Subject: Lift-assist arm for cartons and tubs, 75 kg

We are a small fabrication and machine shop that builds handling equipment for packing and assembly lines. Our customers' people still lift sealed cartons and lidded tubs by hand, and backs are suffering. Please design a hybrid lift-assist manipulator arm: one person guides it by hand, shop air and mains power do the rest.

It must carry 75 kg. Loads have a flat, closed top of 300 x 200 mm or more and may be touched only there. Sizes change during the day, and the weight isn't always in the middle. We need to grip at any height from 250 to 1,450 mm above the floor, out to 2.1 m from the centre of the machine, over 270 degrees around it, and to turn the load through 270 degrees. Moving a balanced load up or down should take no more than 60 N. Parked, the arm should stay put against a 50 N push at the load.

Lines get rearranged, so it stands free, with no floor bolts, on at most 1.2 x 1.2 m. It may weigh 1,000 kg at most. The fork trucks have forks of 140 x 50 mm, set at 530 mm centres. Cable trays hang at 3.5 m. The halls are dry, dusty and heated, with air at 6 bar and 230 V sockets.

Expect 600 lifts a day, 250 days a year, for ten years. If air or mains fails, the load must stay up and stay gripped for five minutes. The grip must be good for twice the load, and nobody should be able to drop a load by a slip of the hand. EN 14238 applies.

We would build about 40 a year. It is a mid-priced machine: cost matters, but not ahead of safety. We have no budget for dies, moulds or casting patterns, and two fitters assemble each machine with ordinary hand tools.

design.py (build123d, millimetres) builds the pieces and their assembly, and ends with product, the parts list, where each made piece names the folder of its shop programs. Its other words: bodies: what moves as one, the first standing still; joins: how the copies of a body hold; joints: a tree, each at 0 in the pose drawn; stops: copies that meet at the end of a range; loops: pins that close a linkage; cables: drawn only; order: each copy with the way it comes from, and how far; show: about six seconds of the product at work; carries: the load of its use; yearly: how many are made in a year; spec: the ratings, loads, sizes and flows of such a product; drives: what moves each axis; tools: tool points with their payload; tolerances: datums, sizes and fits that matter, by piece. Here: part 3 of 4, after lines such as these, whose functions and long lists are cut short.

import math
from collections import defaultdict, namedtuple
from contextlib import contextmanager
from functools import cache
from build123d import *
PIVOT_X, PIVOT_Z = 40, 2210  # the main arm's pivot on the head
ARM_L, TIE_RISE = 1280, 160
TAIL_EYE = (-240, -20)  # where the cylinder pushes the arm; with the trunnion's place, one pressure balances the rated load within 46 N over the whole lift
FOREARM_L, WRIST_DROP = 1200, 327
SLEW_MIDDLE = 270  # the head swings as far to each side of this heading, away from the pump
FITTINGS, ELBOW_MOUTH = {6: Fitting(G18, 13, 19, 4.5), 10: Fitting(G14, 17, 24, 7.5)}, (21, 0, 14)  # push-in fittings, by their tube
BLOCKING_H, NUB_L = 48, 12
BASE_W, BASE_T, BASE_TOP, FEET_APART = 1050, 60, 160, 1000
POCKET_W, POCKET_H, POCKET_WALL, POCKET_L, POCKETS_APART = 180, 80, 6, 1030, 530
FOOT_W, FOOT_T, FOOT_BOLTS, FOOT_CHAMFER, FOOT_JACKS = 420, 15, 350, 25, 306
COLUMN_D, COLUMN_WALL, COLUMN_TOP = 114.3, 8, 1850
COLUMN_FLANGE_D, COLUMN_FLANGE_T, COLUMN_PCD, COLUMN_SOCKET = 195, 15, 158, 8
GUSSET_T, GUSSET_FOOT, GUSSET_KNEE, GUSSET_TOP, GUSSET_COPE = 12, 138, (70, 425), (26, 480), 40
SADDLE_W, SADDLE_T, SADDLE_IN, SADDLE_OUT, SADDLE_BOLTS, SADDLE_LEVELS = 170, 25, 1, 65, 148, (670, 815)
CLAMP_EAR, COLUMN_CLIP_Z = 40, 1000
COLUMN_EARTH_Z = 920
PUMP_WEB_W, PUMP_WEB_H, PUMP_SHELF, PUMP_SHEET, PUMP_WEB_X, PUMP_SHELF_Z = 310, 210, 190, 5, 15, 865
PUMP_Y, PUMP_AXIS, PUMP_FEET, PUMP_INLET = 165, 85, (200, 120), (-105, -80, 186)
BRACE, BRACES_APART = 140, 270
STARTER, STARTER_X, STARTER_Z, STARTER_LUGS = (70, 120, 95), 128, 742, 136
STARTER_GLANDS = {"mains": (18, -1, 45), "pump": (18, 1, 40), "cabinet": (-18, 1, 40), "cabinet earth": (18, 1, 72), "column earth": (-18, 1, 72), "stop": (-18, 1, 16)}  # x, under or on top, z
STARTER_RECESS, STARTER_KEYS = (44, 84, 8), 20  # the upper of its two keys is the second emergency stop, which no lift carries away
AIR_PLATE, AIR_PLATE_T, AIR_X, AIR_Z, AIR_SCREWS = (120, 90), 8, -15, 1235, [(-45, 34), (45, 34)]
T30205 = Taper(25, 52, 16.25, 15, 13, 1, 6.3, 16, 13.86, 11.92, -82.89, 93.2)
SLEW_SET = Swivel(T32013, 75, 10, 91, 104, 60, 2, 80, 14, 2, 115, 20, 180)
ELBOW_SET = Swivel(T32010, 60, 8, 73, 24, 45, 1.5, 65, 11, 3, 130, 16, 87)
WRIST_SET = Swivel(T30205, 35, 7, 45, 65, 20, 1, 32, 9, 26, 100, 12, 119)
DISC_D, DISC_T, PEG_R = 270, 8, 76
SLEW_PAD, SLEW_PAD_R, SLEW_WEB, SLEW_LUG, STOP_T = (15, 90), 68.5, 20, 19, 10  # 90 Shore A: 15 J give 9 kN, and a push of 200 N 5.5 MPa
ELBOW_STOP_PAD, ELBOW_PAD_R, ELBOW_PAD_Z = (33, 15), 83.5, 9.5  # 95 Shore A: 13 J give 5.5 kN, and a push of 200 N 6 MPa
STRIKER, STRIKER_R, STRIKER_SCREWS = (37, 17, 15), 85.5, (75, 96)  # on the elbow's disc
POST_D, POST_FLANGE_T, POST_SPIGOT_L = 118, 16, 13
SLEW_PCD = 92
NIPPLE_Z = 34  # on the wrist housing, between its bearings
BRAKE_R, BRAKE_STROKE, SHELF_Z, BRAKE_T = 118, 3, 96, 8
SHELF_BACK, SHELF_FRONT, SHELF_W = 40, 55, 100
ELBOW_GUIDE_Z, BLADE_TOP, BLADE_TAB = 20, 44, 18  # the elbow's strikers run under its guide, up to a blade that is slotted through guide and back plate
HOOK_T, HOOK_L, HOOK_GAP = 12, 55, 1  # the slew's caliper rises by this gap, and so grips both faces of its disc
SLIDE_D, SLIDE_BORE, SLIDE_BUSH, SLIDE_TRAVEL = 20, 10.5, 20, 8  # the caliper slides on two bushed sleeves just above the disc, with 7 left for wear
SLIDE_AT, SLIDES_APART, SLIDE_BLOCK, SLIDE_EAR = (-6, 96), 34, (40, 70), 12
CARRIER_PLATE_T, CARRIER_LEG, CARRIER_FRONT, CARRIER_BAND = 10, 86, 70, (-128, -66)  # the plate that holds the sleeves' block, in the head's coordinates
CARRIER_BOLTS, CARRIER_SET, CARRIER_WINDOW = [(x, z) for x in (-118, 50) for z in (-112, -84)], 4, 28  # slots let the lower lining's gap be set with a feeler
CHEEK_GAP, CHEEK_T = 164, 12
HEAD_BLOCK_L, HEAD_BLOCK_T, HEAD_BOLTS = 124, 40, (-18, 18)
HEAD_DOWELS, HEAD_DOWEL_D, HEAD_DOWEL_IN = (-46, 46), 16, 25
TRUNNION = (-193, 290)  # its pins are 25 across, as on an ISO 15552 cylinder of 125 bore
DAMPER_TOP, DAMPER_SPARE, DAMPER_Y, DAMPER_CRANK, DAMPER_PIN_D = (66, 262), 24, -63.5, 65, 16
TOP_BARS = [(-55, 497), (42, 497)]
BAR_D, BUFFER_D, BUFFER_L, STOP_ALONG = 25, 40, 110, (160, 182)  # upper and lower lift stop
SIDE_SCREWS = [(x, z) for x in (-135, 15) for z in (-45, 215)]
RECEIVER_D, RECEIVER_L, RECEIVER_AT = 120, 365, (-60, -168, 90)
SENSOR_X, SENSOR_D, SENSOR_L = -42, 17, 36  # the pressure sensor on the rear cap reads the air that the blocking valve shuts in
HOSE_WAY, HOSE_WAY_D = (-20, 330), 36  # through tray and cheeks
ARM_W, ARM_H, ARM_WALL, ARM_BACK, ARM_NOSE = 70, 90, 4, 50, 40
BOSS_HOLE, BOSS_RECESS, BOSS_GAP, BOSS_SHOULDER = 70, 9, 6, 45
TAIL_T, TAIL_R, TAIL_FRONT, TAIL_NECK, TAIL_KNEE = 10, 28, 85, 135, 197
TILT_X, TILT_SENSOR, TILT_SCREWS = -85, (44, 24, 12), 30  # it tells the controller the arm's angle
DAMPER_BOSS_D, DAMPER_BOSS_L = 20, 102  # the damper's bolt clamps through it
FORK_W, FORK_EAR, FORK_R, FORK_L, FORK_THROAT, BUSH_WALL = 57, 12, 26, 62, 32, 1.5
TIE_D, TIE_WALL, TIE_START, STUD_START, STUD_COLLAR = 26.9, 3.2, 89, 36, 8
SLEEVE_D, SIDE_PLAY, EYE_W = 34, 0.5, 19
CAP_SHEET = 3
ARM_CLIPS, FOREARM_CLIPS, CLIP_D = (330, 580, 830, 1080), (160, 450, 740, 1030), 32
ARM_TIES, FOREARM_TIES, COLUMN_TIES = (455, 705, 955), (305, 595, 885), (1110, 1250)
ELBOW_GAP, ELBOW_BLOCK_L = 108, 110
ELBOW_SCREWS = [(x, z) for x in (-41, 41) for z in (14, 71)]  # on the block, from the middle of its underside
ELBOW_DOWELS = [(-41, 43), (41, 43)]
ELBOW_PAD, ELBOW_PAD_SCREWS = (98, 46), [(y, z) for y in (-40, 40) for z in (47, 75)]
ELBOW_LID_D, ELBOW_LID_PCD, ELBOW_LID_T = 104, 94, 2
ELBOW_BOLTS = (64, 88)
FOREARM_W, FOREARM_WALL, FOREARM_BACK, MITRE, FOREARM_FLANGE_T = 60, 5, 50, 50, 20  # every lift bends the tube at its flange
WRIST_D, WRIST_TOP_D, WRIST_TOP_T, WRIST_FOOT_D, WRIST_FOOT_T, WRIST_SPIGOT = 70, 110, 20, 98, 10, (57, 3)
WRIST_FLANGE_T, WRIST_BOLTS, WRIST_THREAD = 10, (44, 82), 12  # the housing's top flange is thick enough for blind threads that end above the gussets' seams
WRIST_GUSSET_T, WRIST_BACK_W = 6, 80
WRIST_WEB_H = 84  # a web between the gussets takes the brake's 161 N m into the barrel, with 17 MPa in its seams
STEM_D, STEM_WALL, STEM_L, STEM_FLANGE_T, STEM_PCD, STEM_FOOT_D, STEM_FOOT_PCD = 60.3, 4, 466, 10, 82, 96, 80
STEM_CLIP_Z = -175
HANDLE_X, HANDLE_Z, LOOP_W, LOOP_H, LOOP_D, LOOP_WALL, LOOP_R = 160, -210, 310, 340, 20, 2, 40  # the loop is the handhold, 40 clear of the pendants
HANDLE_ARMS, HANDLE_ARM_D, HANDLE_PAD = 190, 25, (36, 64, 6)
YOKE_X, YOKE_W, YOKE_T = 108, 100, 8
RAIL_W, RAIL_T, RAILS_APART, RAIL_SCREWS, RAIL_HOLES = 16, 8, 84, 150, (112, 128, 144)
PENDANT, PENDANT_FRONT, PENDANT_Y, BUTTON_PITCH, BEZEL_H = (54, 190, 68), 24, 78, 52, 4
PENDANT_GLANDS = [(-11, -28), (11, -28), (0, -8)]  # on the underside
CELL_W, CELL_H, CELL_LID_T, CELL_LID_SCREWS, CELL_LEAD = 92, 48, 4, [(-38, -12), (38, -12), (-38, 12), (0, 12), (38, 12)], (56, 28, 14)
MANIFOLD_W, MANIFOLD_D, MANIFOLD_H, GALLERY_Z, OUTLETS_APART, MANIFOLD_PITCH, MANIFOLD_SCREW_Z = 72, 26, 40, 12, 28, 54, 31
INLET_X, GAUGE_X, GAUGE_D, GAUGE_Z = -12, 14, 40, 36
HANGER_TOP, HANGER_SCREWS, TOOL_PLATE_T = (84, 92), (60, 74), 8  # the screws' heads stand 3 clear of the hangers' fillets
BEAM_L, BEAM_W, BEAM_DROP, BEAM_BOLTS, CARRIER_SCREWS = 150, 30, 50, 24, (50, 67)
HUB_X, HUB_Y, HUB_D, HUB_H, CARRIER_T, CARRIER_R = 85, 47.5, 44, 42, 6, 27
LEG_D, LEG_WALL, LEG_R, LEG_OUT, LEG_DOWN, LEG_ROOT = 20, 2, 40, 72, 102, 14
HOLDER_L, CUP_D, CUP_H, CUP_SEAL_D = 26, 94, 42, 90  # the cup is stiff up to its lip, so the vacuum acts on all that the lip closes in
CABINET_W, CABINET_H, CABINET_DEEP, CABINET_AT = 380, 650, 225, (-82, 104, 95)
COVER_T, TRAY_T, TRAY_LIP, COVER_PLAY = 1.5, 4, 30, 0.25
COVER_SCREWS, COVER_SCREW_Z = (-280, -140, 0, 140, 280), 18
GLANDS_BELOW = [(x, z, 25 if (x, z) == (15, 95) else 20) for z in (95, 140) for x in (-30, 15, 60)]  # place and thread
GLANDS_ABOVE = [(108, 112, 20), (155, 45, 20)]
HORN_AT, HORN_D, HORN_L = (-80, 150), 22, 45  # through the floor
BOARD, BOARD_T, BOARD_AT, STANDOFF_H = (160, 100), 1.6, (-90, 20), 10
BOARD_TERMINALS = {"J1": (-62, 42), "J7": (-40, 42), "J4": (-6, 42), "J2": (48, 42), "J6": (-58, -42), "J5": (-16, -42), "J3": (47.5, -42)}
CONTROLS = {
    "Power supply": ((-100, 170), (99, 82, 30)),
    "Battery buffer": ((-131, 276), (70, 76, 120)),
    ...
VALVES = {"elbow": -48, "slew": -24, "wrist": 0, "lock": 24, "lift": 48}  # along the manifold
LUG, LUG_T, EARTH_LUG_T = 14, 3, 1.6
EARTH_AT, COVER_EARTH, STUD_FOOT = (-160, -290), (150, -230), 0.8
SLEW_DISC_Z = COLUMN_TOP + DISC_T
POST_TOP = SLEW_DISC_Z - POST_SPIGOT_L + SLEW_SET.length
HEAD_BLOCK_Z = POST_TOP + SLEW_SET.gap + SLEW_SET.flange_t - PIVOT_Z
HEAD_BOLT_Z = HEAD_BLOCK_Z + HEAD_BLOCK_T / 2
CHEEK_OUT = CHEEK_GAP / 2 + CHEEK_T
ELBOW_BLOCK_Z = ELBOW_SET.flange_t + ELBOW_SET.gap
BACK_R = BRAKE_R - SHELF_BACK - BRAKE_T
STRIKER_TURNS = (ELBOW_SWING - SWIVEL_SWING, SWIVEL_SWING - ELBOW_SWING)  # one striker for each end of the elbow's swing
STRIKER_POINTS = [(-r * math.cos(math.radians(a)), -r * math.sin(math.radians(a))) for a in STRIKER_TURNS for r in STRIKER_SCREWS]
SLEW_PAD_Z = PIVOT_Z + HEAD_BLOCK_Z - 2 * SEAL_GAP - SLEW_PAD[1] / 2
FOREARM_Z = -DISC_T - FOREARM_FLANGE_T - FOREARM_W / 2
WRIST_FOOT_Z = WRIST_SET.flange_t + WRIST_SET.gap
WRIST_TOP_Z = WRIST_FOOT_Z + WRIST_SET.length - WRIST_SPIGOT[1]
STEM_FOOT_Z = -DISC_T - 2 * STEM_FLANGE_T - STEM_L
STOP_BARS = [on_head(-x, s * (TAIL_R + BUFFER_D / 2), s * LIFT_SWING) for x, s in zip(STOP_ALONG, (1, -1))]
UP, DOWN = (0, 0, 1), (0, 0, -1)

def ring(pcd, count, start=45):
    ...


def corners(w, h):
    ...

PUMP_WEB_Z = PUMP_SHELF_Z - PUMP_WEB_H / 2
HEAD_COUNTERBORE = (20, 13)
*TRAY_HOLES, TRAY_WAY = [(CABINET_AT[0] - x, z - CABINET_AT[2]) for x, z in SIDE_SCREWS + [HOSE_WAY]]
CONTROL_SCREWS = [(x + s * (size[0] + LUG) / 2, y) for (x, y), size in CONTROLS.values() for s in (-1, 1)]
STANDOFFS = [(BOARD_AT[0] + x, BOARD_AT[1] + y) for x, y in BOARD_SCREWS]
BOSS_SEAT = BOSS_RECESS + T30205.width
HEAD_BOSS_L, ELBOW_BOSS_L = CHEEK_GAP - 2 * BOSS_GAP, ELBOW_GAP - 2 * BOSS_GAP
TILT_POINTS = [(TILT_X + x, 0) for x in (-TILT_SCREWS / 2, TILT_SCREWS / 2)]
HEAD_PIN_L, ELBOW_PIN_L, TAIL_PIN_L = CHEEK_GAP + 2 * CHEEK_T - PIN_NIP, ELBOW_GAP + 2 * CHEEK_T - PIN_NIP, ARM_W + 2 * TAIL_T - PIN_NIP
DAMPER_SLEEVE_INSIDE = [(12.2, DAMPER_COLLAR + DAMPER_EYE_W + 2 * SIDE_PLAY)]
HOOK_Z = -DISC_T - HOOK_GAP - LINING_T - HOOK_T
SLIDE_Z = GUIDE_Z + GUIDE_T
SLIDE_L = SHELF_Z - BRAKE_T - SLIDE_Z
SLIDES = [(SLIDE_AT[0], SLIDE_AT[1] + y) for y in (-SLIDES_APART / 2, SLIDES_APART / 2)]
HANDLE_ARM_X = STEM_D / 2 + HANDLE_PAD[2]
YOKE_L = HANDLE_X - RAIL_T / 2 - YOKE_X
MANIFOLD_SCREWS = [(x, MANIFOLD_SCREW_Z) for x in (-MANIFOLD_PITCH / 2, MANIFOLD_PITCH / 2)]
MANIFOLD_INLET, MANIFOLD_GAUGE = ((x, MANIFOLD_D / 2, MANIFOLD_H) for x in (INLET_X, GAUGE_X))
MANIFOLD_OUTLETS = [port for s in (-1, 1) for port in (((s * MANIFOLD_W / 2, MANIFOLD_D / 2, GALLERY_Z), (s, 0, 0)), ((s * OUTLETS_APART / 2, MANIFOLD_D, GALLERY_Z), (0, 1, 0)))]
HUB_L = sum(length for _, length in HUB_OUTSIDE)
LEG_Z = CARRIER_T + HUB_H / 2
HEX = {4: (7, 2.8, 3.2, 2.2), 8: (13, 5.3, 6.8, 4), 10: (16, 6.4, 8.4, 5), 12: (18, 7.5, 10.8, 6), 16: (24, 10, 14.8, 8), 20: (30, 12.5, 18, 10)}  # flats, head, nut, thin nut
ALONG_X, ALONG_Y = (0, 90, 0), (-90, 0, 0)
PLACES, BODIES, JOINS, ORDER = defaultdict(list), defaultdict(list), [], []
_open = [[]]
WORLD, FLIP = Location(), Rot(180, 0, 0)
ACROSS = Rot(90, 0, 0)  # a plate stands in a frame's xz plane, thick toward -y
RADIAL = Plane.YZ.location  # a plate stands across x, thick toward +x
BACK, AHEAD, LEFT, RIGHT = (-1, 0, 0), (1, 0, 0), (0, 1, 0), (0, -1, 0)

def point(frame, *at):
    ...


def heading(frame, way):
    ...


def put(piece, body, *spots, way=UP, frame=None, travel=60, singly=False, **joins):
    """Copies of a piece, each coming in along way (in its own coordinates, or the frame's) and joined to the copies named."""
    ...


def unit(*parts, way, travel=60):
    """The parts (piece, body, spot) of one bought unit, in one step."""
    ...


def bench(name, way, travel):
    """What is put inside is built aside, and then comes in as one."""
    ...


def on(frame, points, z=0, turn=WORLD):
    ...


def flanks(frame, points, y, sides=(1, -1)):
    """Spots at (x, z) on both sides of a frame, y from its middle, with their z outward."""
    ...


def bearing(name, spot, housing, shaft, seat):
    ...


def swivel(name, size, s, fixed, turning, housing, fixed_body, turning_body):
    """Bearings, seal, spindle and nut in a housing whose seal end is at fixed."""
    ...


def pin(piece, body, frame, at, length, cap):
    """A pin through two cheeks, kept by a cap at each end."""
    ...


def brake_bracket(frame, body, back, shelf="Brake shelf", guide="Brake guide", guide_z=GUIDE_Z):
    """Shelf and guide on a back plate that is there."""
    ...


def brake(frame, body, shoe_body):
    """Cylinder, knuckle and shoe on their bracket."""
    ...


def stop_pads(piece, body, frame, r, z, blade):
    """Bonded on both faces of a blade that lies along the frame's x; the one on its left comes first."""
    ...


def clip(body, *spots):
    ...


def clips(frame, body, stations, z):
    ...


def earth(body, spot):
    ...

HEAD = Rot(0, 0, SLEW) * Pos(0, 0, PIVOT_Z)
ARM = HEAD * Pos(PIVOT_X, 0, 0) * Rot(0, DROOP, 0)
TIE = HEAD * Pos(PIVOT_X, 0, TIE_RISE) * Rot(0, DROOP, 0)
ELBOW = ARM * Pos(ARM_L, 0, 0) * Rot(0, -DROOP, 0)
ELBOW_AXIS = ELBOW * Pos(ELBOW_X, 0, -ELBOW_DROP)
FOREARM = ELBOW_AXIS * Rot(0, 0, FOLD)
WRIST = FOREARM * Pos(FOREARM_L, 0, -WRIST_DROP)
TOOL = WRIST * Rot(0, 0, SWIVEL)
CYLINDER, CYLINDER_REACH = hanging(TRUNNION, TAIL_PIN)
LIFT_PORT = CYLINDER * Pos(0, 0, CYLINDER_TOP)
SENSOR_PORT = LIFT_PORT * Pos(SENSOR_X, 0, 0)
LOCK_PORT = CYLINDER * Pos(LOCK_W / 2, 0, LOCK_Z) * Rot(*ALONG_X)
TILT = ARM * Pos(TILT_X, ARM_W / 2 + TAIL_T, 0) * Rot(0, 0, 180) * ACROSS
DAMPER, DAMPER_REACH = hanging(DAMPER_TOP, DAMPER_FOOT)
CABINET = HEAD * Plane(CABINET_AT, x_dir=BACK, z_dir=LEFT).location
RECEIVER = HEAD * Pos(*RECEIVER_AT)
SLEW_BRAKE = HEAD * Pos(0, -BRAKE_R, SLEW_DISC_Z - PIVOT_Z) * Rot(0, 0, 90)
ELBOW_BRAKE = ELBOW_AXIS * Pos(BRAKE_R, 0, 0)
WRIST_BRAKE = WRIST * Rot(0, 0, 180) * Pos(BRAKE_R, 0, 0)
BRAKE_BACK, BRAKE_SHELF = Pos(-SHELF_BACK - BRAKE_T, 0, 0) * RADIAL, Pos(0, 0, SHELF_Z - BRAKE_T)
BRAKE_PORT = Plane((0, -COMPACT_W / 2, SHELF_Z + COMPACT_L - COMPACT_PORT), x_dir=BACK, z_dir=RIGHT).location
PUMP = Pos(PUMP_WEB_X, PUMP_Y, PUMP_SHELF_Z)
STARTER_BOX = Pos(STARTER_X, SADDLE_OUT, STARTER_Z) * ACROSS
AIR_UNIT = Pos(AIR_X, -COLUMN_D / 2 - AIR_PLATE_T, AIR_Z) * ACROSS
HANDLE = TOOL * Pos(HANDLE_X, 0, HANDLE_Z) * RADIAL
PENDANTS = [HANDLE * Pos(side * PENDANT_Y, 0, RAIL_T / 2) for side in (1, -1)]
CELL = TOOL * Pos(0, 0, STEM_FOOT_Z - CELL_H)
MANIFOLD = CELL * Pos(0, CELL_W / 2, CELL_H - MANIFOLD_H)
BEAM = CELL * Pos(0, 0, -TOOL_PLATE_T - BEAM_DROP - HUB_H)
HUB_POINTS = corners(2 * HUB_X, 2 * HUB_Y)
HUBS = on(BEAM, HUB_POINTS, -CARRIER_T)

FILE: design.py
STEM_CLIP = TOOL * Plane((0, STEM_D / 2, STEM_CLIP_Z), x_dir=UP, z_dir=LEFT).location
COLUMN_CLIP = Plane((COLUMN_D / 2, 0, COLUMN_CLIP_Z), x_dir=UP, z_dir=AHEAD).location
COLUMN_LUG = Plane((COLUMN_D / 2, 0, COLUMN_EARTH_Z), x_dir=RIGHT, z_dir=AHEAD).location
COVER = CABINET * Pos(0, 0, CABINET_DEEP) * Rot(0, 180, 0)
COVER_LUG = COVER * Pos(*COVER_EARTH, COVER_T + STUD_FOOT)

# Screws in tapped holes go in with medium threadlocker, fittings with sealant.
# Weldments are MIG welded, with fillets of 0.7 of the thinner wall; the beads are not drawn

# Base and column
with bench("base", list(UP), 100):
    base = put("Base plate", "base", Pos(0, 0, BASE_TOP - BASE_T))
    put("Fork pocket", "base", *on(WORLD, [(0, -POCKETS_APART / 2), (0, POCKETS_APART / 2)], BASE_TOP - BASE_T - POCKET_H / 2), way=DOWN, weld=base)
    for k, (x, y) in enumerate(corners(FEET_APART, FEET_APART), 1):
        with bench(f"foot {k}", list(DOWN), 80):
            put("Hex bolt M20x140", "base", Pos(x, y, HEX[20][1]) * FLIP)
            put("Nut M20", "base", Pos(x, y, BASE_TOP - BASE_T) * FLIP, way=DOWN, travel=80)
with bench("column", list(UP), 100):
    foot = put("Foot plate", "base", Pos(0, 0, BASE_TOP))
    column = put("Column tube", "base", Pos(0, 0, BASE_TOP + FOOT_T), weld=foot)
    put("Column gusset", "base", *(Rot(0, 0, a) * Pos(COLUMN_D / 2, GUSSET_T / 2, BASE_TOP + FOOT_T) * ACROSS for a in (45, 135, 225, 315)), way=AHEAD, weld=foot + column)
    put("Column flange", "base", Pos(0, 0, COLUMN_TOP - COLUMN_FLANGE_T), weld=column)
    put("Air unit plate", "base", AIR_UNIT * Pos(0, 0, -AIR_PLATE_T), weld=column)
put("Hex bolt M16x45", "base", *on(WORLD, corners(FOOT_BOLTS, FOOT_BOLTS), BASE_TOP + FOOT_T))

# Slew
put("Slew disc", "base", Pos(0, 0, COLUMN_TOP))
with bench("post", list(UP), 60):
    post = put("Slew post", "base", Pos(0, 0, POST_TOP) * FLIP)
    put("Post flange", "base", Pos(0, 0, SLEW_DISC_Z), way=DOWN, weld=post)
    put("Slew stop lug", "base", Rot(0, 0, SLEW_MIDDLE - 90) * Pos((POST_D + SLEW_LUG) / 2, STOP_T / 2, SLEW_PAD_Z) * ACROSS, way=AHEAD, weld=post)
    swivel("Slew", "Bearing 32013", SLEW_SET, Pos(0, 0, POST_TOP) * FLIP, HEAD * Pos(0, 0, POST_TOP - PIVOT_Z) * FLIP, post[0], "base", "head")
put("Hex bolt M16x60", "base", *on(WORLD, ring(COLUMN_PCD, 4), SLEW_DISC_Z + POST_FLANGE_T), travel=70)
put("Nut M16", "base", *on(WORLD, ring(COLUMN_PCD, 4), COLUMN_TOP - COLUMN_FLANGE_T, FLIP), singly=True)
head_block = put("Head block", "head", HEAD * Pos(0, 0, HEAD_BLOCK_Z))
put("Socket screw M12x45", "head", *on(HEAD, ring(SLEW_PCD, 6, 0), HEAD_BLOCK_Z + HEAD_BLOCK_T - HEAD_COUNTERBORE[1]), travel=70)
put("Dowel 16x36", "head", *flanks(HEAD, [(x, HEAD_BOLT_Z) for x in HEAD_DOWELS], CHEEK_GAP / 2 - HEAD_DOWEL_IN), press=head_block)


def head_cheek(side):
    with bench(f"cheek {'a' if side > 0 else 'b'}", heading(HEAD, (0, side, 0)), 60):
        spot = HEAD * Pos(0, side * (CHEEK_OUT - CHEEK_T / 2) + CHEEK_T / 2, 0) * ACROSS
        cheek = put("Left head cheek" if side > 0 else "Head cheek", "head", spot)
        if side > 0:
            web = put("Slew stop web", "head", HEAD * Pos(-STOP_T / 2, (CHEEK_GAP - SLEW_WEB) / 2, SLEW_PAD_Z - PIVOT_Z) * RADIAL, way=BACK, weld=cheek)
            stop_pads("Slew stop pad", "head", HEAD * Rot(0, 0, 90), SLEW_PAD_R, SLEW_PAD_Z - PIVOT_Z, web)
        put("Trunnion bush", "head", spot * Pos(*TRUNNION), press=cheek)
    put("Hex bolt M12x30", "head", *flanks(HEAD, [(x, HEAD_BOLT_Z) for x in HEAD_BOLTS], CHEEK_OUT, [side]))


def bar_bolts(side):
    put("Hex bolt M12x30", "head", *flanks(HEAD, STOP_BARS + TOP_BARS, CHEEK_OUT, [side]))
    put("Hex bolt M8x25", "head", *flanks(HEAD, [DAMPER_TOP], CHEEK_OUT, [side]))


# Head, lift cylinder and main arm
head_cheek(1)
bars = put("Cheek bar", "head", *flanks(HEAD, STOP_BARS + TOP_BARS, -CHEEK_GAP / 2, [-1]))
put("Damper bar", "head", *flanks(HEAD, [DAMPER_TOP], -CHEEK_GAP / 2, [-1]))
bar_bolts(1)
for bar, spot in zip(bars, flanks(HEAD, STOP_BARS, -BUFFER_L / 2, [-1])):
    put("Stop buffer", "head", spot, travel=160, press=[bar])
with bench("lift cylinder", heading(HEAD, RIGHT), 220):
    unit(("Lift cylinder", "cylinder", CYLINDER), ("Lift piston", "piston", CYLINDER * Pos(0, 0, -CYLINDER_REACH)), way=list(UP))
    put("Blocking valve", "cylinder", LIFT_PORT)
    put("Pressure sensor", "cylinder", SENSOR_PORT)
    put("Small fitting", "cylinder", LOCK_PORT)
with bench("arm", heading(ARM, AHEAD), 400):
    tube = put("Arm tube", "arm", ARM)
    head_boss = put("Head boss", "arm", ARM * Pos(0, HEAD_BOSS_L / 2, 0) * ACROSS, travel=160, weld=tube)
    elbow_boss = put("Elbow boss", "arm", ARM * Pos(ARM_L, ELBOW_BOSS_L / 2, 0) * ACROSS, travel=160, weld=tube)
    tails = put("Tail plate", "arm", ARM * Pos(0, -ARM_W / 2, 0) * ACROSS, weld=tube + head_boss)
    tails += put("Tail plate", "arm", ARM * Pos(0, ARM_W / 2 + TAIL_T, 0) * ACROSS, way=DOWN, weld=tube + head_boss)
    put("Strike plate", "arm", *(ARM * turn * Pos(-x, 0, TAIL_R - TAIL_T) for x, turn in zip(STOP_ALONG, (WORLD, FLIP))), weld=tails)
    put("Damper boss", "arm", *flanks(ARM, [(DAMPER_CRANK, 0)], -DAMPER_BOSS_L / 2, [1]), travel=120, weld=tails)
    put("Arm end plate", "arm", ARM * Pos(ARM_L + ARM_NOSE, 0, 0) * RADIAL, weld=tube)
    # The bosses' seats and the tail's eyes are bored in line now, after welding
    for x, length, boss, holder in ((0, HEAD_BOSS_L, head_boss, "head"), (ARM_L, ELBOW_BOSS_L, elbow_boss, "elbow")):
        put(holder.title() + " spacer", holder, *flanks(ARM, [(x, 0)], BOSS_RECESS + T30205.inner - length / 2, [1]), travel=length)
        for spot in flanks(ARM, [(x, 0)], length / 2 - BOSS_SEAT):
            bearing("Bearing 30205", spot, "arm", holder, boss[0])
            put("Arm seal", "arm", spot * Pos(0, 0, BOSS_SEAT) * FLIP, way=DOWN, press=boss)
            put("Bearing shield", holder, spot * Pos(0, 0, T30205.width))
    put("Tilt sensor", "arm", TILT)
    put("Socket screw M4x20", "arm", *on(TILT, [(x - TILT_X, y) for x, y in TILT_POINTS], TILT_SENSOR[2]))
    clips(ARM, "arm", ARM_CLIPS, -ARM_H / 2)
put("Damper sleeve", "arm", *flanks(ARM, [(DAMPER_CRANK, 0)], DAMPER_BOSS_L / 2, [-1]))
unit(("Damper barrel", "damper", DAMPER * Pos(0, DAMPER_Y, 0)), ("Damper rod", "damper rod", DAMPER * Pos(0, DAMPER_Y, -DAMPER_REACH)), way=heading(HEAD, RIGHT))
put("Hex bolt M12x140", "arm", *flanks(ARM, [(DAMPER_CRANK, 0)], DAMPER_BOSS_L / 2 + DAMPER_SLEEVE_INSIDE[0][1], [-1]), travel=150)
put("Lock nut M12", "arm", *flanks(ARM, [(DAMPER_CRANK, 0)], DAMPER_BOSS_L / 2, [1]), travel=20)
head_cheek(-1)
bar_bolts(-1)
pin("Head pin", "head", HEAD, (PIVOT_X, 0), HEAD_PIN_L, "Small pin cap")
put("Short sleeve", "arm", *flanks(ARM, [TAIL_EYE], EYE_W / 2 + SIDE_PLAY / 2), way=BACK, travel=120)
pin("Tail pin", "arm", ARM, TAIL_EYE, TAIL_PIN_L, "Small pin cap")

# Elbow and tie rod. As on the head, the cheeks close on the arm's shields from the sides, one after the other
with bench("elbow", heading(ARM, RIGHT), 200):
    seat = Pos(0, 0, ELBOW_BLOCK_Z)
    elbow_block = put("Elbow block", "elbow", ELBOW_AXIS * seat)
    swivel("Elbow", "Bearing 32010", ELBOW_SET, ELBOW_AXIS * seat, FOREARM * seat, elbow_block[0], "elbow", "forearm")
    put("Elbow lid", "elbow", ELBOW_AXIS * seat * Pos(0, 0, ELBOW_SET.length))
    put("Button screw M4x8", "elbow", *on(ELBOW_AXIS * seat, ring(ELBOW_LID_PCD, 4, 0), ELBOW_SET.length + ELBOW_LID_T))
    put("Dowel 10x30", "elbow", *flanks(ELBOW_AXIS * seat, ELBOW_DOWELS, ELBOW_GAP / 2 - 19), press=elbow_block)
    put("Elbow cheek", "elbow", ELBOW * Pos(0, -ELBOW_GAP / 2, 0) * ACROSS)
    put("Socket screw M10x30", "elbow", *flanks(ELBOW_AXIS * seat, ELBOW_SCREWS, ELBOW_GAP / 2 + CHEEK_T, [-1]))
    put("Elbow brake pad", "elbow", ELBOW_AXIS * Pos(ELBOW_BLOCK_L / 2, 0, sum(z for _, z in ELBOW_PAD_SCREWS) / 4) * RADIAL)
    with bench("elbow bracket", heading(ELBOW, AHEAD), 60):
        back = put("Elbow brake back", "elbow", ELBOW_BRAKE * BRAKE_BACK)
        blade = put("Elbow stop blade", "elbow", ELBOW_AXIS * Pos(0, STOP_T / 2, 0) * ACROSS, way=RIGHT, weld=back)
        brake_bracket(ELBOW_BRAKE, "elbow", back, guide="Elbow brake guide", guide_z=ELBOW_GUIDE_Z)
        JOINS.append(["Elbow brake guide-1", *blade, "weld"])
        stop_pads("Elbow stop pad", "elbow", ELBOW_AXIS, ELBOW_PAD_R, ELBOW_PAD_Z, blade)
    put("Socket screw M8x35", "elbow", *on(ELBOW_BRAKE * BRAKE_BACK, ELBOW_PAD_SCREWS, BRAKE_T))
    brake(ELBOW_BRAKE, "elbow", "elbow shoe")
put("Elbow cheek", "elbow", ELBOW * Pos(0, ELBOW_GAP / 2 + CHEEK_T, 0) * ACROSS, way=DOWN)
put("Socket screw M10x30", "elbow", *flanks(ELBOW_AXIS * seat, ELBOW_SCREWS, ELBOW_GAP / 2 + CHEEK_T, [1]))
pin("Elbow pin", "elbow", ELBOW, (0, 0), ELBOW_PIN_L, "Large pin cap")
# A fork is turned by half turns, 1.25 at a time, until the elbow stands upright
with bench("tie rod", heading(TIE, (1, 0, 0.3)), 150):
    tie = put("Tie tube", "tie rod", TIE * Pos(TIE_START, 0, 0) * Rot(*ALONG_X))
    ends = [TIE, TIE * Pos(ARM_L, 0, 0) * Rot(0, 0, 180)]
    put("Tie stud", "tie rod", *(end * Pos(STUD_START, 0, 0) * Rot(*ALONG_X) for end in ends), way=DOWN, weld=tie)
    put("Thin nut M20", "tie rod", *(end * Pos(FORK_L, 0, 0) * Rot(*ALONG_X) for end in ends), way=DOWN)
    for k, end in enumerate(ends, 1):
        with bench(f"fork {k}", heading(end, BACK), 60):
            fork = put("Tie fork", "tie rod", end * Pos(0, FORK_W / 2, 0) * ACROSS)
            put("Fork bush", "tie rod", *flanks(end, [(0, 0)], FORK_W / 2 - FORK_EAR), press=fork)
put("Long sleeve", "head", *flanks(HEAD, [(PIVOT_X, TIE_RISE)], FORK_W / 2 + SIDE_PLAY / 2), way=(-0.15, 0, 1), frame=HEAD, travel=400)
pin("Head pin", "head", HEAD, (PIVOT_X, TIE_RISE), HEAD_PIN_L, "Small pin cap")
put("Short sleeve", "elbow", *flanks(ELBOW, [(0, TIE_RISE)], FORK_W / 2 + SIDE_PLAY / 2), way=AHEAD)
pin("Elbow pin", "elbow", ELBOW, (0, TIE_RISE), ELBOW_PIN_L, "Small pin cap")

# Forearm and wrist
with bench("elbow disc", list(DOWN), 60):
    put("Elbow disc", "forearm", FOREARM * Pos(0, 0, -DISC_T))
    put("Elbow striker", "forearm", *(FOREARM * Rot(0, 0, a) * Pos(-STRIKER_R, STRIKER[2] / 2, STRIKER[1] / 2) * ACROSS for a in STRIKER_TURNS), way=LEFT)
    put("Socket screw M8x20", "forearm", *[spot * Rot(0, 0, 0) for spot in on(FOREARM, STRIKER_POINTS, -DISC_T, FLIP)])
with bench("forearm", list(DOWN), 60):
    tube = put("Forearm tube", "forearm", FOREARM * Pos(0, 0, FOREARM_Z))
    # The grooves between flange and tube are filled, and a fillet of 4 runs along both sides and round the flange's rim without a stop
    put("Forearm flange", "forearm", FOREARM * Pos(0, 0, -DISC_T - FOREARM_FLANGE_T), weld=tube)
    put("Forearm end plate", "forearm", FOREARM * Pos(-FOREARM_BACK - CAP_SHEET, 0, FOREARM_Z) * RADIAL, way=DOWN, weld=tube)
    mitre = put("Forearm mitre", "forearm", FOREARM * Pos(FOREARM_L - MITRE, 0, FOREARM_Z) * Rot(0, 45, 0), way=AHEAD, weld=tube)
    drop = put("Forearm drop", "forearm", FOREARM * Pos(FOREARM_L, 0, FOREARM_Z - MITRE) * Rot(0, 90, 0), way=AHEAD, weld=mitre)
    put("Wrist flange", "forearm", WRIST * Pos(0, 0, WRIST_TOP_Z), way=DOWN, weld=drop)
    clips(FOREARM, "forearm", FOREARM_CLIPS, FOREARM_Z - FOREARM_W / 2)
put("Socket screw M10x40", "forearm", *on(FOREARM, corners(*ELBOW_BOLTS), -DISC_T - FOREARM_FLANGE_T, FLIP))
with bench("wrist", list(DOWN), 60):
    seat = Pos(0, 0, WRIST_FOOT_Z)
    housing = put("Wrist housing", "forearm", WRIST * seat)
    web = put("Wrist web", "forearm", WRIST * Pos(-(BACK_R + WRIST_D / 2) / 2, BRAKE_T / 2, WRIST_TOP_Z - WRIST_TOP_T - WRIST_WEB_H / 2) * ACROSS, way=BACK, weld=housing)
    back = put("Wrist brake back", "forearm", WRIST_BRAKE * BRAKE_BACK, weld=web)
    for y, way in ((WRIST_BACK_W / 2, DOWN), (WRIST_GUSSET_T - WRIST_BACK_W / 2, UP)):
        put("Wrist gusset", "forearm", WRIST * Pos(0, y, 0) * ACROSS, way=way, weld=housing + back)
    brake_bracket(WRIST_BRAKE, "forearm", back)
    swivel("Wrist", "Bearing 30205", WRIST_SET, WRIST * seat, TOOL * seat, housing[0], "forearm", "tool")
    put("Grease nipple", "forearm", WRIST * seat * Pos(WRIST_D / 2, 0, NIPPLE_Z) * RADIAL)
    brake(WRIST_BRAKE, "forearm", "wrist shoe")
put("Socket screw M8x20", "forearm", *on(WRIST, corners(*WRIST_BOLTS), WRIST_TOP_Z + WRIST_FLANGE_T))

# Stem and handle
with bench("wrist disc", list(DOWN), 60):
    put("Wrist disc", "tool", TOOL * Pos(0, 0, -DISC_T))
    put("Socket screw M10x25", "tool", TOOL * Pos(PEG_R, 0, 0))  # the load hangs on this axis, so a plain peg stops it
    put("Lock nut M10", "tool", TOOL * Pos(PEG_R, 0, -DISC_T) * FLIP)
with bench("stem", list(DOWN), 60):
    stem = put("Stem tube", "tool", TOOL * Pos(0, 0, STEM_FOOT_Z + STEM_FLANGE_T))
    put("Stem flange", "tool", TOOL * Pos(0, 0, -DISC_T - STEM_FLANGE_T), weld=stem)
    put("Stem foot", "tool", TOOL * Pos(0, 0, STEM_FOOT_Z), way=DOWN, weld=stem)
    yokes = []
    for z in (HANDLE_Z + HANDLE_ARMS / 2, HANDLE_Z - HANDLE_ARMS / 2):
        pad = put("Handle pad", "tool", TOOL * Pos(STEM_D / 2, 0, z) * RADIAL, weld=stem)
        arm = put("Handle arm", "tool", TOOL * Pos(HANDLE_ARM_X, 0, z) * RADIAL, weld=pad)
        yokes += put("Handle yoke", "tool", TOOL * Pos(YOKE_X + YOKE_L / 2, 0, z - YOKE_T / 2), way=AHEAD, weld=arm)
    rails = put("Handle rail", "tool", *on(HANDLE, [(-RAILS_APART / 2, 0), (RAILS_APART / 2, 0)], -RAIL_T / 2), weld=yokes)
    bow = put("Handle bow", "tool", HANDLE, weld=rails[1:])
    put("Handle bow", "tool", HANDLE * Rot(0, 0, 180), weld=rails[:1] + bow)
    for piece, box, side, buttons in zip(("Pendant", "Left pendant"), PENDANTS, (1, -1), (("Stop button", "Blue button", "Green button"), ("Red button", "Blue button", "Black button"))):
        unit((piece, "tool", box), *((name, "tool", box * Pos(0, (k - 1) * BUTTON_PITCH, PENDANT_FRONT + BEZEL_H)) for k, name in enumerate(buttons)), way=heading(TOOL, AHEAD), travel=80)
        put("Socket screw M5x8", "tool", *on(box, [(side * (RAILS_APART / 2 - PENDANT_Y), y) for y in (-RAIL_SCREWS / 2, RAIL_SCREWS / 2)], LUG_T))
    clip("tool", STEM_CLIP)
put("Socket screw M8x30", "tool", *on(TOOL, ring(STEM_PCD, 4), -DISC_T - STEM_FLANGE_T, FLIP), travel=40, singly=True)

# Cup tool
with bench("load cell", list(DOWN), 60):
    lid = CELL * Pos(0, -CELL_W / 2, CELL_H / 2) * ACROSS
    unit(("Load cell", "tool", CELL), ("Load cell lid", "tool", lid), way=list(UP))
    put("Socket screw M5x10", "tool", *on(lid, CELL_LID_SCREWS, CELL_LID_T))
    with bench("hanger", list(DOWN), 60):
        top = put("Tool top plate", "tool", CELL * Pos(0, 0, -TOOL_PLATE_T))
        put("Tool hanger", "tool", *(CELL * Pos(0, y, -TOOL_PLATE_T) * ACROSS for y in (-BEAM_W / 2, BEAM_W / 2 + TOOL_PLATE_T)), way=RIGHT, weld=top)
    put("Socket screw M6x20", "tool", *on(CELL, corners(*HANGER_SCREWS), -TOOL_PLATE_T, FLIP))
put("Socket screw M6x20", "tool", *on(TOOL, ring(STEM_FOOT_PCD, 4), STEM_FOOT_Z + STEM_FLANGE_T), travel=40, singly=True)
with bench("spider", list(DOWN), 100):
    put("Cross beam", "tool", BEAM)
    carrier_screws = [(s * x, 0) for s in (1, -1) for x in CARRIER_SCREWS]
    put("Hub carrier", "tool", *(BEAM * Pos(0, 0, -CARRIER_T) * Rot(0, 0, a) for a in (0, 180)), way=DOWN)
    put("Socket screw M6x16", "tool", *on(BEAM, carrier_screws, -CARRIER_T, FLIP))
    for k, spot in enumerate(HUBS, 1):
        with bench(f"leg {k}", list(UP), 12):
            hub = put("Leg hub", "tool", spot)
            leg = put("Cup leg", "tool", spot * Pos(0, 0, LEG_Z), way=BACK, weld=hub)
            put("Cup holder", "tool", spot * Pos(-LEG_OUT, 0, LEG_Z - LEG_DOWN - HOLDER_L), way=DOWN, weld=leg)
    put("Hub carrier", "tool", *(BEAM * Pos(0, 0, HUB_H) * Rot(0, 0, a) for a in (0, 180)))
    put("Socket screw M6x16", "tool", *on(BEAM, carrier_screws, HUB_H + CARRIER_T))
    # Each leg is swung to suit the load, and its nut clamps it there
    put("Hub washer", "tool", *on(BEAM, HUB_POINTS, HUB_H + CARRIER_T))
    put("Nut M16", "tool", *on(BEAM, HUB_POINTS, HUB_H + CARRIER_T + 5))
    HUB_PORTS = [spot * Pos(0, 0, HUB_L) * Rot(0, 0, math.copysign(90, -y)) for spot, (_, y) in zip(HUBS, HUB_POINTS)]
    put("Small fitting", "tool", *HUB_PORTS)
put("Socket screw M8x20", "tool", *flanks(BEAM, [(x, HUB_H / 2) for x in (-BEAM_BOLTS / 2, BEAM_BOLTS / 2)], BEAM_W / 2 + TOOL_PLATE_T))
with bench("manifold", heading(TOOL, LEFT), 80):
    put("Vacuum manifold", "tool", MANIFOLD)
    OUTLETS, INLET = [MANIFOLD * Plane(at, x_dir=UP, z_dir=out).location for at, out in MANIFOLD_OUTLETS], MANIFOLD * Pos(MANIFOLD_INLET)
    put("Push-in elbow", "tool", *OUTLETS)
    put("Large fitting", "tool", INLET)
    put("Vacuum gauge", "tool", MANIFOLD * Pos(MANIFOLD_GAUGE))
put("Socket screw M5x35", "tool", *flanks(MANIFOLD, MANIFOLD_SCREWS, MANIFOLD_D, [1]))
put("Suction cup", "tool", *(spot * Pos(-LEG_OUT, 0, LEG_Z - LEG_DOWN - HOLDER_L) for spot in HUBS), way=DOWN)

# Slew brake, receiver and cabinet
with bench("slew brake", heading(HEAD, RIGHT), 120):
    back = put("Slew brake back", "caliper", SLEW_BRAKE * BRAKE_BACK)
    brake_bracket(SLEW_BRAKE, "caliper", back, "Slew brake shelf", "Slew brake guide")
    hook = put("Slew brake hook", "caliper", SLEW_BRAKE * Pos(HOOK_L / 2 - SHELF_BACK, 0, HOOK_Z), way=AHEAD, weld=back)
    brake(SLEW_BRAKE, "caliper", "slew shoe")
    put("Brake lining", "caliper", SLEW_BRAKE * Pos(0, 0, HOOK_Z + HOOK_T), way=AHEAD, glue=hook)
    with bench("caliper carrier", heading(SLEW_BRAKE, LEFT), 120):
        carrier = put("Caliper carrier", "head", HEAD * Pos(0, -CHEEK_OUT, 0) * ACROSS)
        block = put("Caliper block", "head", SLEW_BRAKE * Pos(*SLIDE_AT, SLIDE_Z + SLIDE_TRAVEL), way=BACK, weld=carrier)
        for z, way in ((SLIDE_Z + SLIDE_TRAVEL, DOWN), (SLIDE_Z + SLIDE_L - SLIDE_BUSH, UP)):
            put("Caliper bush", "head", *on(SLEW_BRAKE, SLIDES, z), way=way, travel=40, press=block)
        put("Caliper sleeve", "caliper", *on(SLEW_BRAKE, SLIDES, SLIDE_Z), travel=SLIDE_L + 20)
    put("Socket screw M10x90", "caliper", *on(SLEW_BRAKE, SLIDES, SHELF_Z), travel=100)  # they are tightened while the sleeves stand in their bushes, and so in line with them
put("Hex bolt M10x20", "head", *flanks(HEAD, CARRIER_BOLTS, CHEEK_OUT + CARRIER_PLATE_T, [-1]))
with bench("receiver", heading(HEAD, RIGHT), 60):
    put("Air receiver", "head", RECEIVER)
    RECEIVER_PORTS = [RECEIVER * turn * Pos(0, 0, RECEIVER_L / 2 + 8) for turn in (WORLD, FLIP)]
    put("Large fitting", "head", RECEIVER_PORTS[0])
    put("Receiver block", "head", RECEIVER_PORTS[1])
put("Socket screw M8x16", "head", *flanks(HEAD, SIDE_SCREWS, CHEEK_OUT + 5, [-1]))
put("Cabinet spacer", "head", *flanks(HEAD, SIDE_SCREWS, CHEEK_OUT, [1]))
FLOOR = CABINET * Pos(0, 0, TRAY_T)
GLANDS = [CABINET * Pos(x, s * CABINET_H / 2, z) * Rot(-90 * s, 0, 0) for s, row in ((-1, GLANDS_BELOW), (1, GLANDS_ABOVE)) for x, z, _ in row]
HORN = CABINET * Pos(HORN_AT[0], -CABINET_H / 2, HORN_AT[1]) * ACROSS
with bench("tray", heading(HEAD, LEFT), 60):
    tray = put("Cabinet tray", "head", CABINET)
    put("Cabinet seal", "head", CABINET, CABINET * Rot(0, 0, 180), travel=CABINET_DEEP, glue=tray)
    put("Horn", "head", HORN)
    put(f"Gland nut M{HORN_D}", "head", HORN * Pos(0, 0, -TRAY_T) * FLIP, travel=HORN_L)
    for gland, (_, _, d) in zip(GLANDS, GLANDS_BELOW + GLANDS_ABOVE):
        put(f"Cable gland M{d}", "head", gland)
        put(f"Gland nut M{d}", "head", gland * Pos(0, 0, -TRAY_T) * FLIP, travel=20)
    put("Grommet", "head", CABINET * Pos(*TRAY_WAY, -3))
    for control, (at, _) in CONTROLS.items():
        put(control, "head", FLOOR * Pos(*at), travel=240)
    put("Socket screw M4x8", "head", *on(FLOOR, CONTROL_SCREWS, LUG_T))
    earth("head", FLOOR * Pos(*EARTH_AT))
    put("Standoff", "head", *on(FLOOR, STANDOFFS))
    put("Control board", "head", FLOOR * Pos(*BOARD_AT, STANDOFF_H))
    put("Socket screw M3x6", "head", *on(FLOOR, STANDOFFS, STANDOFF_H + BOARD_T))
put("Socket screw M8x25", "head", *on(FLOOR, TRAY_HOLES))
with bench("cover", heading(HEAD, LEFT), 240):
    cover = put("Cabinet cover", "head", COVER)
    put("Earth stud", "head", COVER_LUG * Pos(0, 0, -STUD_FOOT), weld=cover)
    put("Earth lug", "head", COVER_LUG)
    put("Nut M4", "head", COVER_LUG * Pos(0, 0, EARTH_LUG_T))
put("Button screw M4x8", "head", *(CABINET * Pos(s * CABINET_W / 2, y, COVER_SCREW_Z) * Rot(0, 90 * s, 0) for s in (1, -1) for y in COVER_SCREWS))

# Pump and air unit on the column
saddle_bolts = [(x, z + SADDLE_T / 2) for x in (-SADDLE_BOLTS / 2, SADDLE_BOLTS / 2) for z in SADDLE_LEVELS]
put("Clamp saddle", "base", *(Pos(0, 0, z) for z in SADDLE_LEVELS), way=LEFT, travel=120, clamp=column)
put("Clamp cap", "base", *(Pos(0, 0, z) * Rot(0, 0, 180) for z in SADDLE_LEVELS), way=LEFT, travel=120, clamp=column)
put("Hex bolt M10x65", "base", *flanks(WORLD, saddle_bolts, CLAMP_EAR, [-1]), travel=110)
with bench("pump bracket", list(LEFT), 60):
    bracket = put("Pump bracket", "base", Plane((PUMP_WEB_X, SADDLE_OUT, PUMP_WEB_Z), x_dir=BACK, z_dir=LEFT).location)
    put("Pump brace", "base", *(Plane((PUMP_WEB_X + x + PUMP_SHEET / 2, SADDLE_OUT + PUMP_SHEET, PUMP_SHELF_Z - PUMP_SHEET), x_dir=LEFT, z_dir=BACK).location for x in (-BRACES_APART / 2, BRACES_APART / 2)), way=(1, 1, 0), weld=bracket)
put("Hex bolt M10x25", "base", *flanks(WORLD, saddle_bolts, SADDLE_OUT + PUMP_SHEET, [1]))
unit(("Vacuum pump", "base", PUMP), ("Pump cowl", "base", PUMP), ("Pump guard", "base", PUMP), way=list(UP))
put("Socket screw M8x16", "base", *on(PUMP, corners(*PUMP_FEET), -PUMP_SHEET, FLIP), travel=20)
unit(("Motor starter", "base", STARTER_BOX), ("Column stop button", "base", STARTER_BOX * Pos(0, STARTER_KEYS, STARTER[2])), way=list(RIGHT))
put("Socket screw M5x8", "base", *on(STARTER_BOX, [(0, -STARTER_LUGS / 2), (0, STARTER_LUGS / 2)], LUG_T))
JOINS.append([*unit(("Air unit", "base", AIR_UNIT), ("Lockout knob", "base", AIR_UNIT), way=list(RIGHT)), "press"])
put("Socket screw M6x10", "base", *on(AIR_UNIT, AIR_SCREWS, LUG_T), travel=80)
clip("base", COLUMN_CLIP)
earth("base", COLUMN_LUG)

# Ties round the bundles, between the clips and on the three loops
CLIP_Y = 24 - CLIP_D / 2
for body, frame, stations, z in (("arm", ARM, ARM_TIES, -ARM_H / 2), ("forearm", FOREARM, FOREARM_TIES, FOREARM_Z - FOREARM_W / 2)):
    put("Cable tie", body, *on(frame, [(x, CLIP_Y) for x in stations], z - CLIP_D / 2 - 1.5), way=DOWN)
HEAD_LOOP = ARM * Pos(175, -70, -5) * Rot(0, 0, 35) * Rot(0, 45, 0)
ELBOW_LOOP = ELBOW_AXIS * Pos(-60, -175, 75) * Rot(0, 0, -30) * Rot(0, 50, 0)
WRIST_LOOP = WRIST * Pos(-125, 220, 120) * Rot(0, 0, 90) * Rot(0, 75, 0)
for body, spot in (("arm", HEAD_LOOP), ("elbow", ELBOW_LOOP), ("forearm", WRIST_LOOP)):
    put("Cable tie", body, spot, way=DOWN, travel=20)
COLUMN_TIE_SPOTS = [COLUMN_CLIP * Pos(z - COLUMN_CLIP_Z, 0, 0) for z in COLUMN_TIES]
put("Column tie", "base", *(spot * Pos(0, 24, CLIP_D / 2 + 1.5) * FLIP for spot in COLUMN_TIE_SPOTS), way=DOWN)
ORDER += _open[0]


# ---------------------------------------------------------------- Hoses and cables

BLACK_HOSE, GREY_HOSE, PALE_HOSE, WIRE, EARTH_WIRE = "black rubber", "#8c8c88 rubber", "#d6d0c2 rubber", "#5a5c60 rubber", "#58a030 rubber"
RISE, FALL = LEFT, RIGHT  # up and down in the cabinet
LANES = {"vacuum": (-9, 0), "buttons": (9, 4), "stop": (10, -5.5), "cell": (1, 0), "wrist": (0, 11), "elbow": (0, -11)}  # side by side in the clips and ties
WAY_LANES = {"vacuum": (-9, 0), "wrist": (4, 10), "elbow": (11, 2), "slew": (6, -8), "lift": (-5, 11), "tilt": (-3, -11), "lock": (2, 1), "pressure": (-10.5, 8)}  # and in the way through the head


def via(body, frame, *stops):
    """Points (x, y, z) on a body; a fourth entry is the way that the cable runs there."""
    return [(body, Vector(point(frame, *stop[:3])), Vector(heading(frame, stop[3])) if stop[3:] else None) for stop in stops]


def backward(run):
    return [(body, at, None if way is None else -way) for body, at, way in run[::-1]]


def cable(d, finish, *runs):
    stops, through = [stop for run in runs for stop in run], []
    for k, (body, at, way) in enumerate(stops):
        if way is None:
            way = ((at - stops[k - 1][1]).normalized() + (stops[k + 1][1] - at).normalized()).normalized()
        through.append([body, [round(v, 1) for v in at], [round(v, 3) for v in way]])
    return {"d": d, "finish": finish, "through": through}


def inside(*stops):
    return via("head", FLOOR, *stops)


def out_of(gland, x=0, y=0):
    return via("head", GLANDS[gland], (x, y, -10, UP), (x, y, 28, UP))


def in_at(gland):
    return backward(out_of(gland))


def from_terminal(name, x=0):
    tx, ty = (a + b for a, b in zip(BOARD_AT, BOARD_TERMINALS[name]))
    return inside((tx + x, ty, STANDOFF_H + 6, UP), (tx + x, ty, STANDOFF_H + 22, UP))


def into_elbow(body, fitting):
    return via(body, fitting, (*ELBOW_MOUTH, BACK), (10, *ELBOW_MOUTH[1:], BACK))


def into_fitting(body, fitting, high=FITTINGS[10].high):
    return via(body, fitting, (0, 0, high, DOWN), (0, 0, high - 12, DOWN))


def from_starter(name):
    x, s, z = STARTER_GLANDS[name]
    return via("base", STARTER_BOX, (x, s * (STARTER[1] / 2 + NUB_L), z, (0, s, 0)))


def into_pendant(box, gland):
    x, z = PENDANT_GLANDS[gland]
    return via("tool", PENDANTS[box], (x, -PENDANT[1] / 2 - NUB_L, z, RISE))


def into_lug(body, lug):
    return via(body, lug, (0, 15, 3, FALL))


def through_head(lane, end=-CHEEK_OUT - 4):
    x, z = (a + b for a, b in zip(HOSE_WAY, WAY_LANES[lane]))
    return via("head", HEAD, (x, CABINET_AT[1] + 45, z, RIGHT), (x, end, z, RIGHT))


def from_valve(lane, end=-CHEEK_OUT - 4):
    x = CONTROLS["Valve manifold"][0][0] + VALVES[lane]
    return inside((x, -60, 60, UP), (x, 0, 125, RISE), (TRAY_WAY[0] + VALVES[lane] / 2, 160, 125)) + through_head(lane, end)


def clipped(body, frame, stations, z, lane):
    dy, dz = LANES[lane]
    return via(body, frame, *((x, CLIP_Y + dy, z - CLIP_D / 2 - 1.5 + dz, AHEAD) for x in sorted(stations)))


def tied(body, tie, y, z):
    return via(body, tie, (0, y, z, AHEAD))


def arch_to_arm(lane, spread):
    """From the head's open side down to the clips under the arm."""
    return (via("head", HEAD * Pos(spread, 0, spread), (40, -150, 322), (160, -135, 190))
            + tied("arm", HEAD_LOOP, *LANES[lane]) + via("arm", ARM * Pos(0, *LANES[lane]), (250, -22, -68)) + clipped("arm", ARM, ARM_CLIPS + ARM_TIES, -ARM_H / 2, lane))


def sling_to_arm(lane, side):
    """From under the cabinet, round the column, to the clips under the arm."""
    return (via("head", HEAD * Pos(side, 0, side), (-25, 190, -420), (110, 140, -575), (255, 85, -430))
            + via("arm", ARM * Pos(0, *LANES[lane]), (255, 45, -125)) + clipped("arm", ARM, ARM_CLIPS + ARM_TIES, -ARM_H / 2, lane))


def round_elbow(lane):
    dy, dz = LANES[lane]
    return (via("arm", ARM * Pos(0, dy, dz), (1170, -45, -70)) + tied("elbow", ELBOW_LOOP, dy, dz) + via("elbow", ELBOW_AXIS * Pos(dz, dy, 0), (-5, -190, -40))
            + via("forearm", FOREARM * Pos(0, dy, dz), (-90, CLIP_Y, -112), (30, CLIP_Y, -110, AHEAD)) + clipped("forearm", FOREARM, FOREARM_CLIPS + FOREARM_TIES, FOREARM_Z - FOREARM_W / 2, lane))


def round_wrist(lane):
    dy, dz = LANES[lane]
    return (via("forearm", WRIST * Pos(-dy, 0, dz), (-112, 60, 228)) + tied("forearm", WRIST_LOOP, dz, dy) + via("forearm", WRIST * Pos(-dz, dy, 0), (-105, 180, -25))
            + backward(through_clip("tool", STEM_CLIP, dy, dz)))


def through_clip(body, spot, y, z):
    return via(body, spot * Pos(0, 24 + y, CLIP_D / 2 + 1.5 + z), (-12, 0, 0, AHEAD), (12, 0, 0, AHEAD))


def up_column(y, z):
    """Above the clip and its two ties the lines hang free, long enough for the head's swing from stop to stop."""
    return [stop for spot in (COLUMN_CLIP, *COLUMN_TIE_SPOTS) for stop in through_clip("base", spot, y, z)]

def cup_hose(outlet, port):
    start = (outlet * Pos(*ELBOW_MOUTH)).position
    out = port.position - start
    arch, r = Pos(start) * Rot(0, 0, math.degrees(math.atan2(out.Y, out.X))), math.hypot(out.X, out.Y) / 2
    return cable(6, BLACK_HOSE, backward(into_elbow("tool", outlet)), via("tool", arch, (r, 0, 0.85 * r, AHEAD), (2 * r, 0, -10, DOWN)), into_fitting("tool", port, FITTINGS[6].high))


COIL, COIL_R = Pos(-70, 200, 500), 115  # the shop's air hose hangs in a coil behind the column
CABLES = [
    # Shop air: air unit, check valve, receiver, main regulator, lift cylinder
    cable(10, BLACK_HOSE, via("base", WORLD, (-20, 900, 5, RIGHT), (-20, 720, 20), (-10, 540, 200), (10, 330, 290)),
          via("base", COIL, *((-COIL_R * math.sin(a), 30 - 3.5 * k, -COIL_R * math.cos(a), (-math.cos(a), 0, math.sin(a))) for k in range(6) for a in [k * math.pi / 2])),
          via("base", WORLD, (-165, 60, 700), (-165, -70, 930)), via("base", AIR_UNIT, (-160, -52, 32, LEFT))),
    cable(10, BLACK_HOSE, via("base", AIR_UNIT, (40, 0, 32, AHEAD)), via("base", WORLD, (68, -104, 1190, DOWN), (98, -70, 1138), (116, -26, 1195, UP), (112, -40, 1380), (185, -20, 1680), (275, -18, 1860)),
          in_at(5), inside((120, -130, 130), (130, -20, 62, DOWN), (130, -65, 15, FALL))),
    cable(10, BLACK_HOSE, inside((130, -115, 15, FALL), (100, -205, 48)), out_of(2), via("head", HEAD, (-165, 160, -350), (-215, 0, -385), (-205, -170, -290), (-165, -175, -150)),
          via("head", RECEIVER_PORTS[1], (-34, 0, 22, AHEAD), (-22, 0, 22, AHEAD))),
    cable(10, BLACK_HOSE, backward(into_fitting("head", RECEIVER_PORTS[0])), via("head", HEAD, (-110, -255, 500), (-245, -120, 655), (-250, 125, 590)), in_at(7), inside((160, 215, 41, FALL), (150, 123, 41, FALL))),
    cable(10, BLACK_HOSE, inside((145, 123, 60, RISE), (160, 215, 85, RISE)), out_of(6), via("head", HEAD, (-190, 218, 630), (-195, 115, 750)), via("cylinder", LIFT_PORT, (0, 0, 95, DOWN)), into_fitting("cylinder", LIFT_PORT, BLOCKING_H)),
    # Pilot air
    cable(6, GREY_HOSE, inside((108, 57, 20, FALL), (108, 45, 20, FALL))),
    cable(6, GREY_HOSE, inside((125, 45, 45, RISE), (125, 57, 45, RISE))),
    cable(6, GREY_HOSE, inside((97, 70, 15, BACK), (35, 20, 15, FALL), (18, -40, 15), (-15, -60, 15, BACK))),
    cable(6, BLACK_HOSE, from_valve("lift"), via("head", HEAD, (-60, -150, 380), (-150, -160, 530)), via("cylinder", LIFT_PORT, (0, -80, 20, LEFT), (0, -26, 20, LEFT))),
    cable(6, BLACK_HOSE, from_valve("lock", CHEEK_GAP / 2 - 6), via("head", HEAD, (0, 35, 300), (-25, 5, 225)), into_fitting("cylinder", LOCK_PORT, FITTINGS[6].high)),
    # Brakes
    cable(6, BLACK_HOSE, from_valve("slew"), via("head", HEAD, (20, -132, 305), (70, -150, 60), (85, -195, -130), (54, -185, -186)), into_elbow("caliper", SLEW_BRAKE * BRAKE_PORT)),
    cable(6, GREY_HOSE, from_valve("elbow"), arch_to_arm("elbow", -10), via("arm", ARM, (1170, -50, -85)), via("elbow", ELBOW, (0, -95, -45), (85, -75, -22)), into_elbow("elbow", ELBOW_BRAKE * BRAKE_PORT)),
    cable(6, GREY_HOSE, from_valve("wrist"), arch_to_arm("wrist", 12), round_elbow("wrist"), via("forearm", WRIST, (-110, 20, 232), (-50, 62, 200, DOWN)), into_elbow("forearm", WRIST_BRAKE * BRAKE_PORT)),
    # Vacuum: pump, vacuum valve with its reservoir, manifold, cups
    cable(16, PALE_HOSE, via("base", PUMP, (*PUMP_INLET, RIGHT)), via("base", WORLD, (-102, -85, 1020), (-90, -255, 860), (-15, -215, 690), (72, -115, 770)), up_column(7, 0),
          via("base", WORLD, (76, -31, 1380, UP), (165, 170, 1600), (215, 70, 1790)), in_at(1), inside((40, -110, 30, RISE))),
    cable(10, GREY_HOSE, inside((58, -70, 30, RISE), (68, 30, 45), (60, 132.5, 60, RISE))),
    cable(10, GREY_HOSE, inside((36, -70, 30, RISE), (0, 60, 60), (-60, 160, 110)), through_head("vacuum"), arch_to_arm("vacuum", 0), round_elbow("vacuum"), round_wrist("vacuum"),
          via("tool", TOOL, (9, 50, -280), (INLET_X, 57, -400)), into_fitting("tool", INLET)),
    *(cup_hose(outlet, port) for outlet, port in zip(OUTLETS, HUB_PORTS)),
    # 230 V: mains cord, pump, cabinet, and the earth leads
    cable(8, BLACK_HOSE, via("base", WORLD, (260, 900, 4, RIGHT), (255, 720, 20), (240, 520, 220), (205, 180, 520), (165, 40, 600)), backward(from_starter("mains"))),
    cable(8, BLACK_HOSE, from_starter("pump"), via("base", WORLD, (138, 35, 960)), via("base", PUMP, (105, -40, 165, LEFT))),
    cable(8, BLACK_HOSE, from_starter("cabinet"), up_column(-9, -5), via("base", WORLD, (70, -10, 1380, UP), (160, 150, 1625), (320, 5, 1780), (275, -58, 1880)),
          in_at(4), inside((-25, -200, 140), (-90, -145, 95), (-110, -189, 45, FALL))),
    cable(6, WIRE, inside((-110, -271, 45, FALL), (-138, -298, 45, BACK), (-168, -265, 45, RISE), (-175, 40, 40), (-135, 129, 15, RISE))),
    cable(3, EARTH_WIRE, inside((-128, -240, 20, BACK), (-156, -250, 14)), into_lug("head", FLOOR * Pos(*EARTH_AT))),
    cable(3, EARTH_WIRE, inside((-128, -215, 55, BACK), (-150, -120, 90, RISE), (-150, 20, 150, UP), (-150, -120, 205, FALL)), into_lug("head", COVER_LUG)),
    cable(4, EARTH_WIRE, from_starter("column earth"), into_lug("base", COLUMN_LUG)),
    cable(6, EARTH_WIRE, inside((EARTH_AT[0], EARTH_AT[1] + 9, 4, UP), (-130, -280, 100), (-55, -268, 130)), out_of(3, -3), via("base", WORLD, (232, 35, 1775), (183, 160, 1595), (88, -22, 1380, DOWN)),
          backward(up_column(-5, 10)), backward(from_starter("cabinet earth"))),
    # 24 V: supply, buffer, valves, regulator, pressure switches, tilt and pressure sensors, alarm, buttons, stop circuit and load cell
    cable(4, WIRE, inside((-130, 211, 15, RISE), (-130, 238, 15, RISE))),
    cable(4, WIRE, from_terminal("J1"), inside((-154, 90, 55, RISE), (-156, 238, 55, RISE))),
    cable(4, WIRE, from_terminal("J4", -12.7), inside((-115, 95, 58, RISE), (-142, 238, 55, RISE))),
    cable(5, WIRE, from_terminal("J2"), inside((-48, 25, 72), (-34, -38, 46, FALL))),
    cable(5, WIRE, from_terminal("J3"), inside((-20, -18, 80), (25, -65, 95), (45, -90, 59, DOWN))),
    cable(5, WIRE, from_terminal("J4"), inside((-70, 75, 100), (40, 45, 100), (85, 20, 45, AHEAD))),
    cable(4, WIRE, from_terminal("J4", 8), inside((-65, 62, 90), (40, -5, 105), (100, -65, 85), (122, -90, 30, DOWN))),
    cable(4, WIRE, from_terminal("J7"), inside((-125, 100, 90, RISE), (-85, 180, 105)), through_head("tilt", CHEEK_GAP / 2 - 6),
          via("head", HEAD, (30, 52, 285, DOWN), (-70, 60, 210, DOWN), (0, 60, 140, DOWN)),  # slack between the cheeks, which the tail draws out as the arm rises
          via("arm", TILT, (0, 65, 8, FALL), (0, TILT_SENSOR[1] / 2 + NUB_L, TILT_SENSOR[2] / 2, FALL))),
    cable(4, WIRE, from_terminal("J7", -7), inside((-135, 100, 85, RISE), (-90, 195, 90)), through_head("pressure"), via("head", HEAD, (-68, -140, 385), (-165, -150, 540)),
          via("cylinder", SENSOR_PORT, (0, -45, 75), (0, 0, SENSOR_L, DOWN))),
    cable(4, WIRE, from_terminal("J3", 13), inside((-12, -70, 95), (0, -150, 95), (25, -190, 35, DOWN))),
    cable(4, WIRE, inside((15, -200, 22, BACK), (-48, -195, 60), (-78, -225, 140)), via("head", HORN, (0, 0, -HORN_L, UP))),
    cable(5, WIRE, from_terminal("J6"), inside((-135, -60, 100), (-60, -150, 170), (105, -160, 160), (148, -195, 112, DOWN))),
    cable(5, WIRE, inside((138, -100, 30, UP), (152, -135, 62), (148, -185, 62, FALL))),
    cable(5, BLACK_HOSE, from_starter("stop"), up_column(-11, 3.5), via("base", WORLD, (79, -8, 1380, UP), (178, 172, 1585), (243, 36, 1772)),
          backward(out_of(3, 3.5)), inside((15, -255, 185), (115, -250, 175), (148, -255, 112, DOWN))),
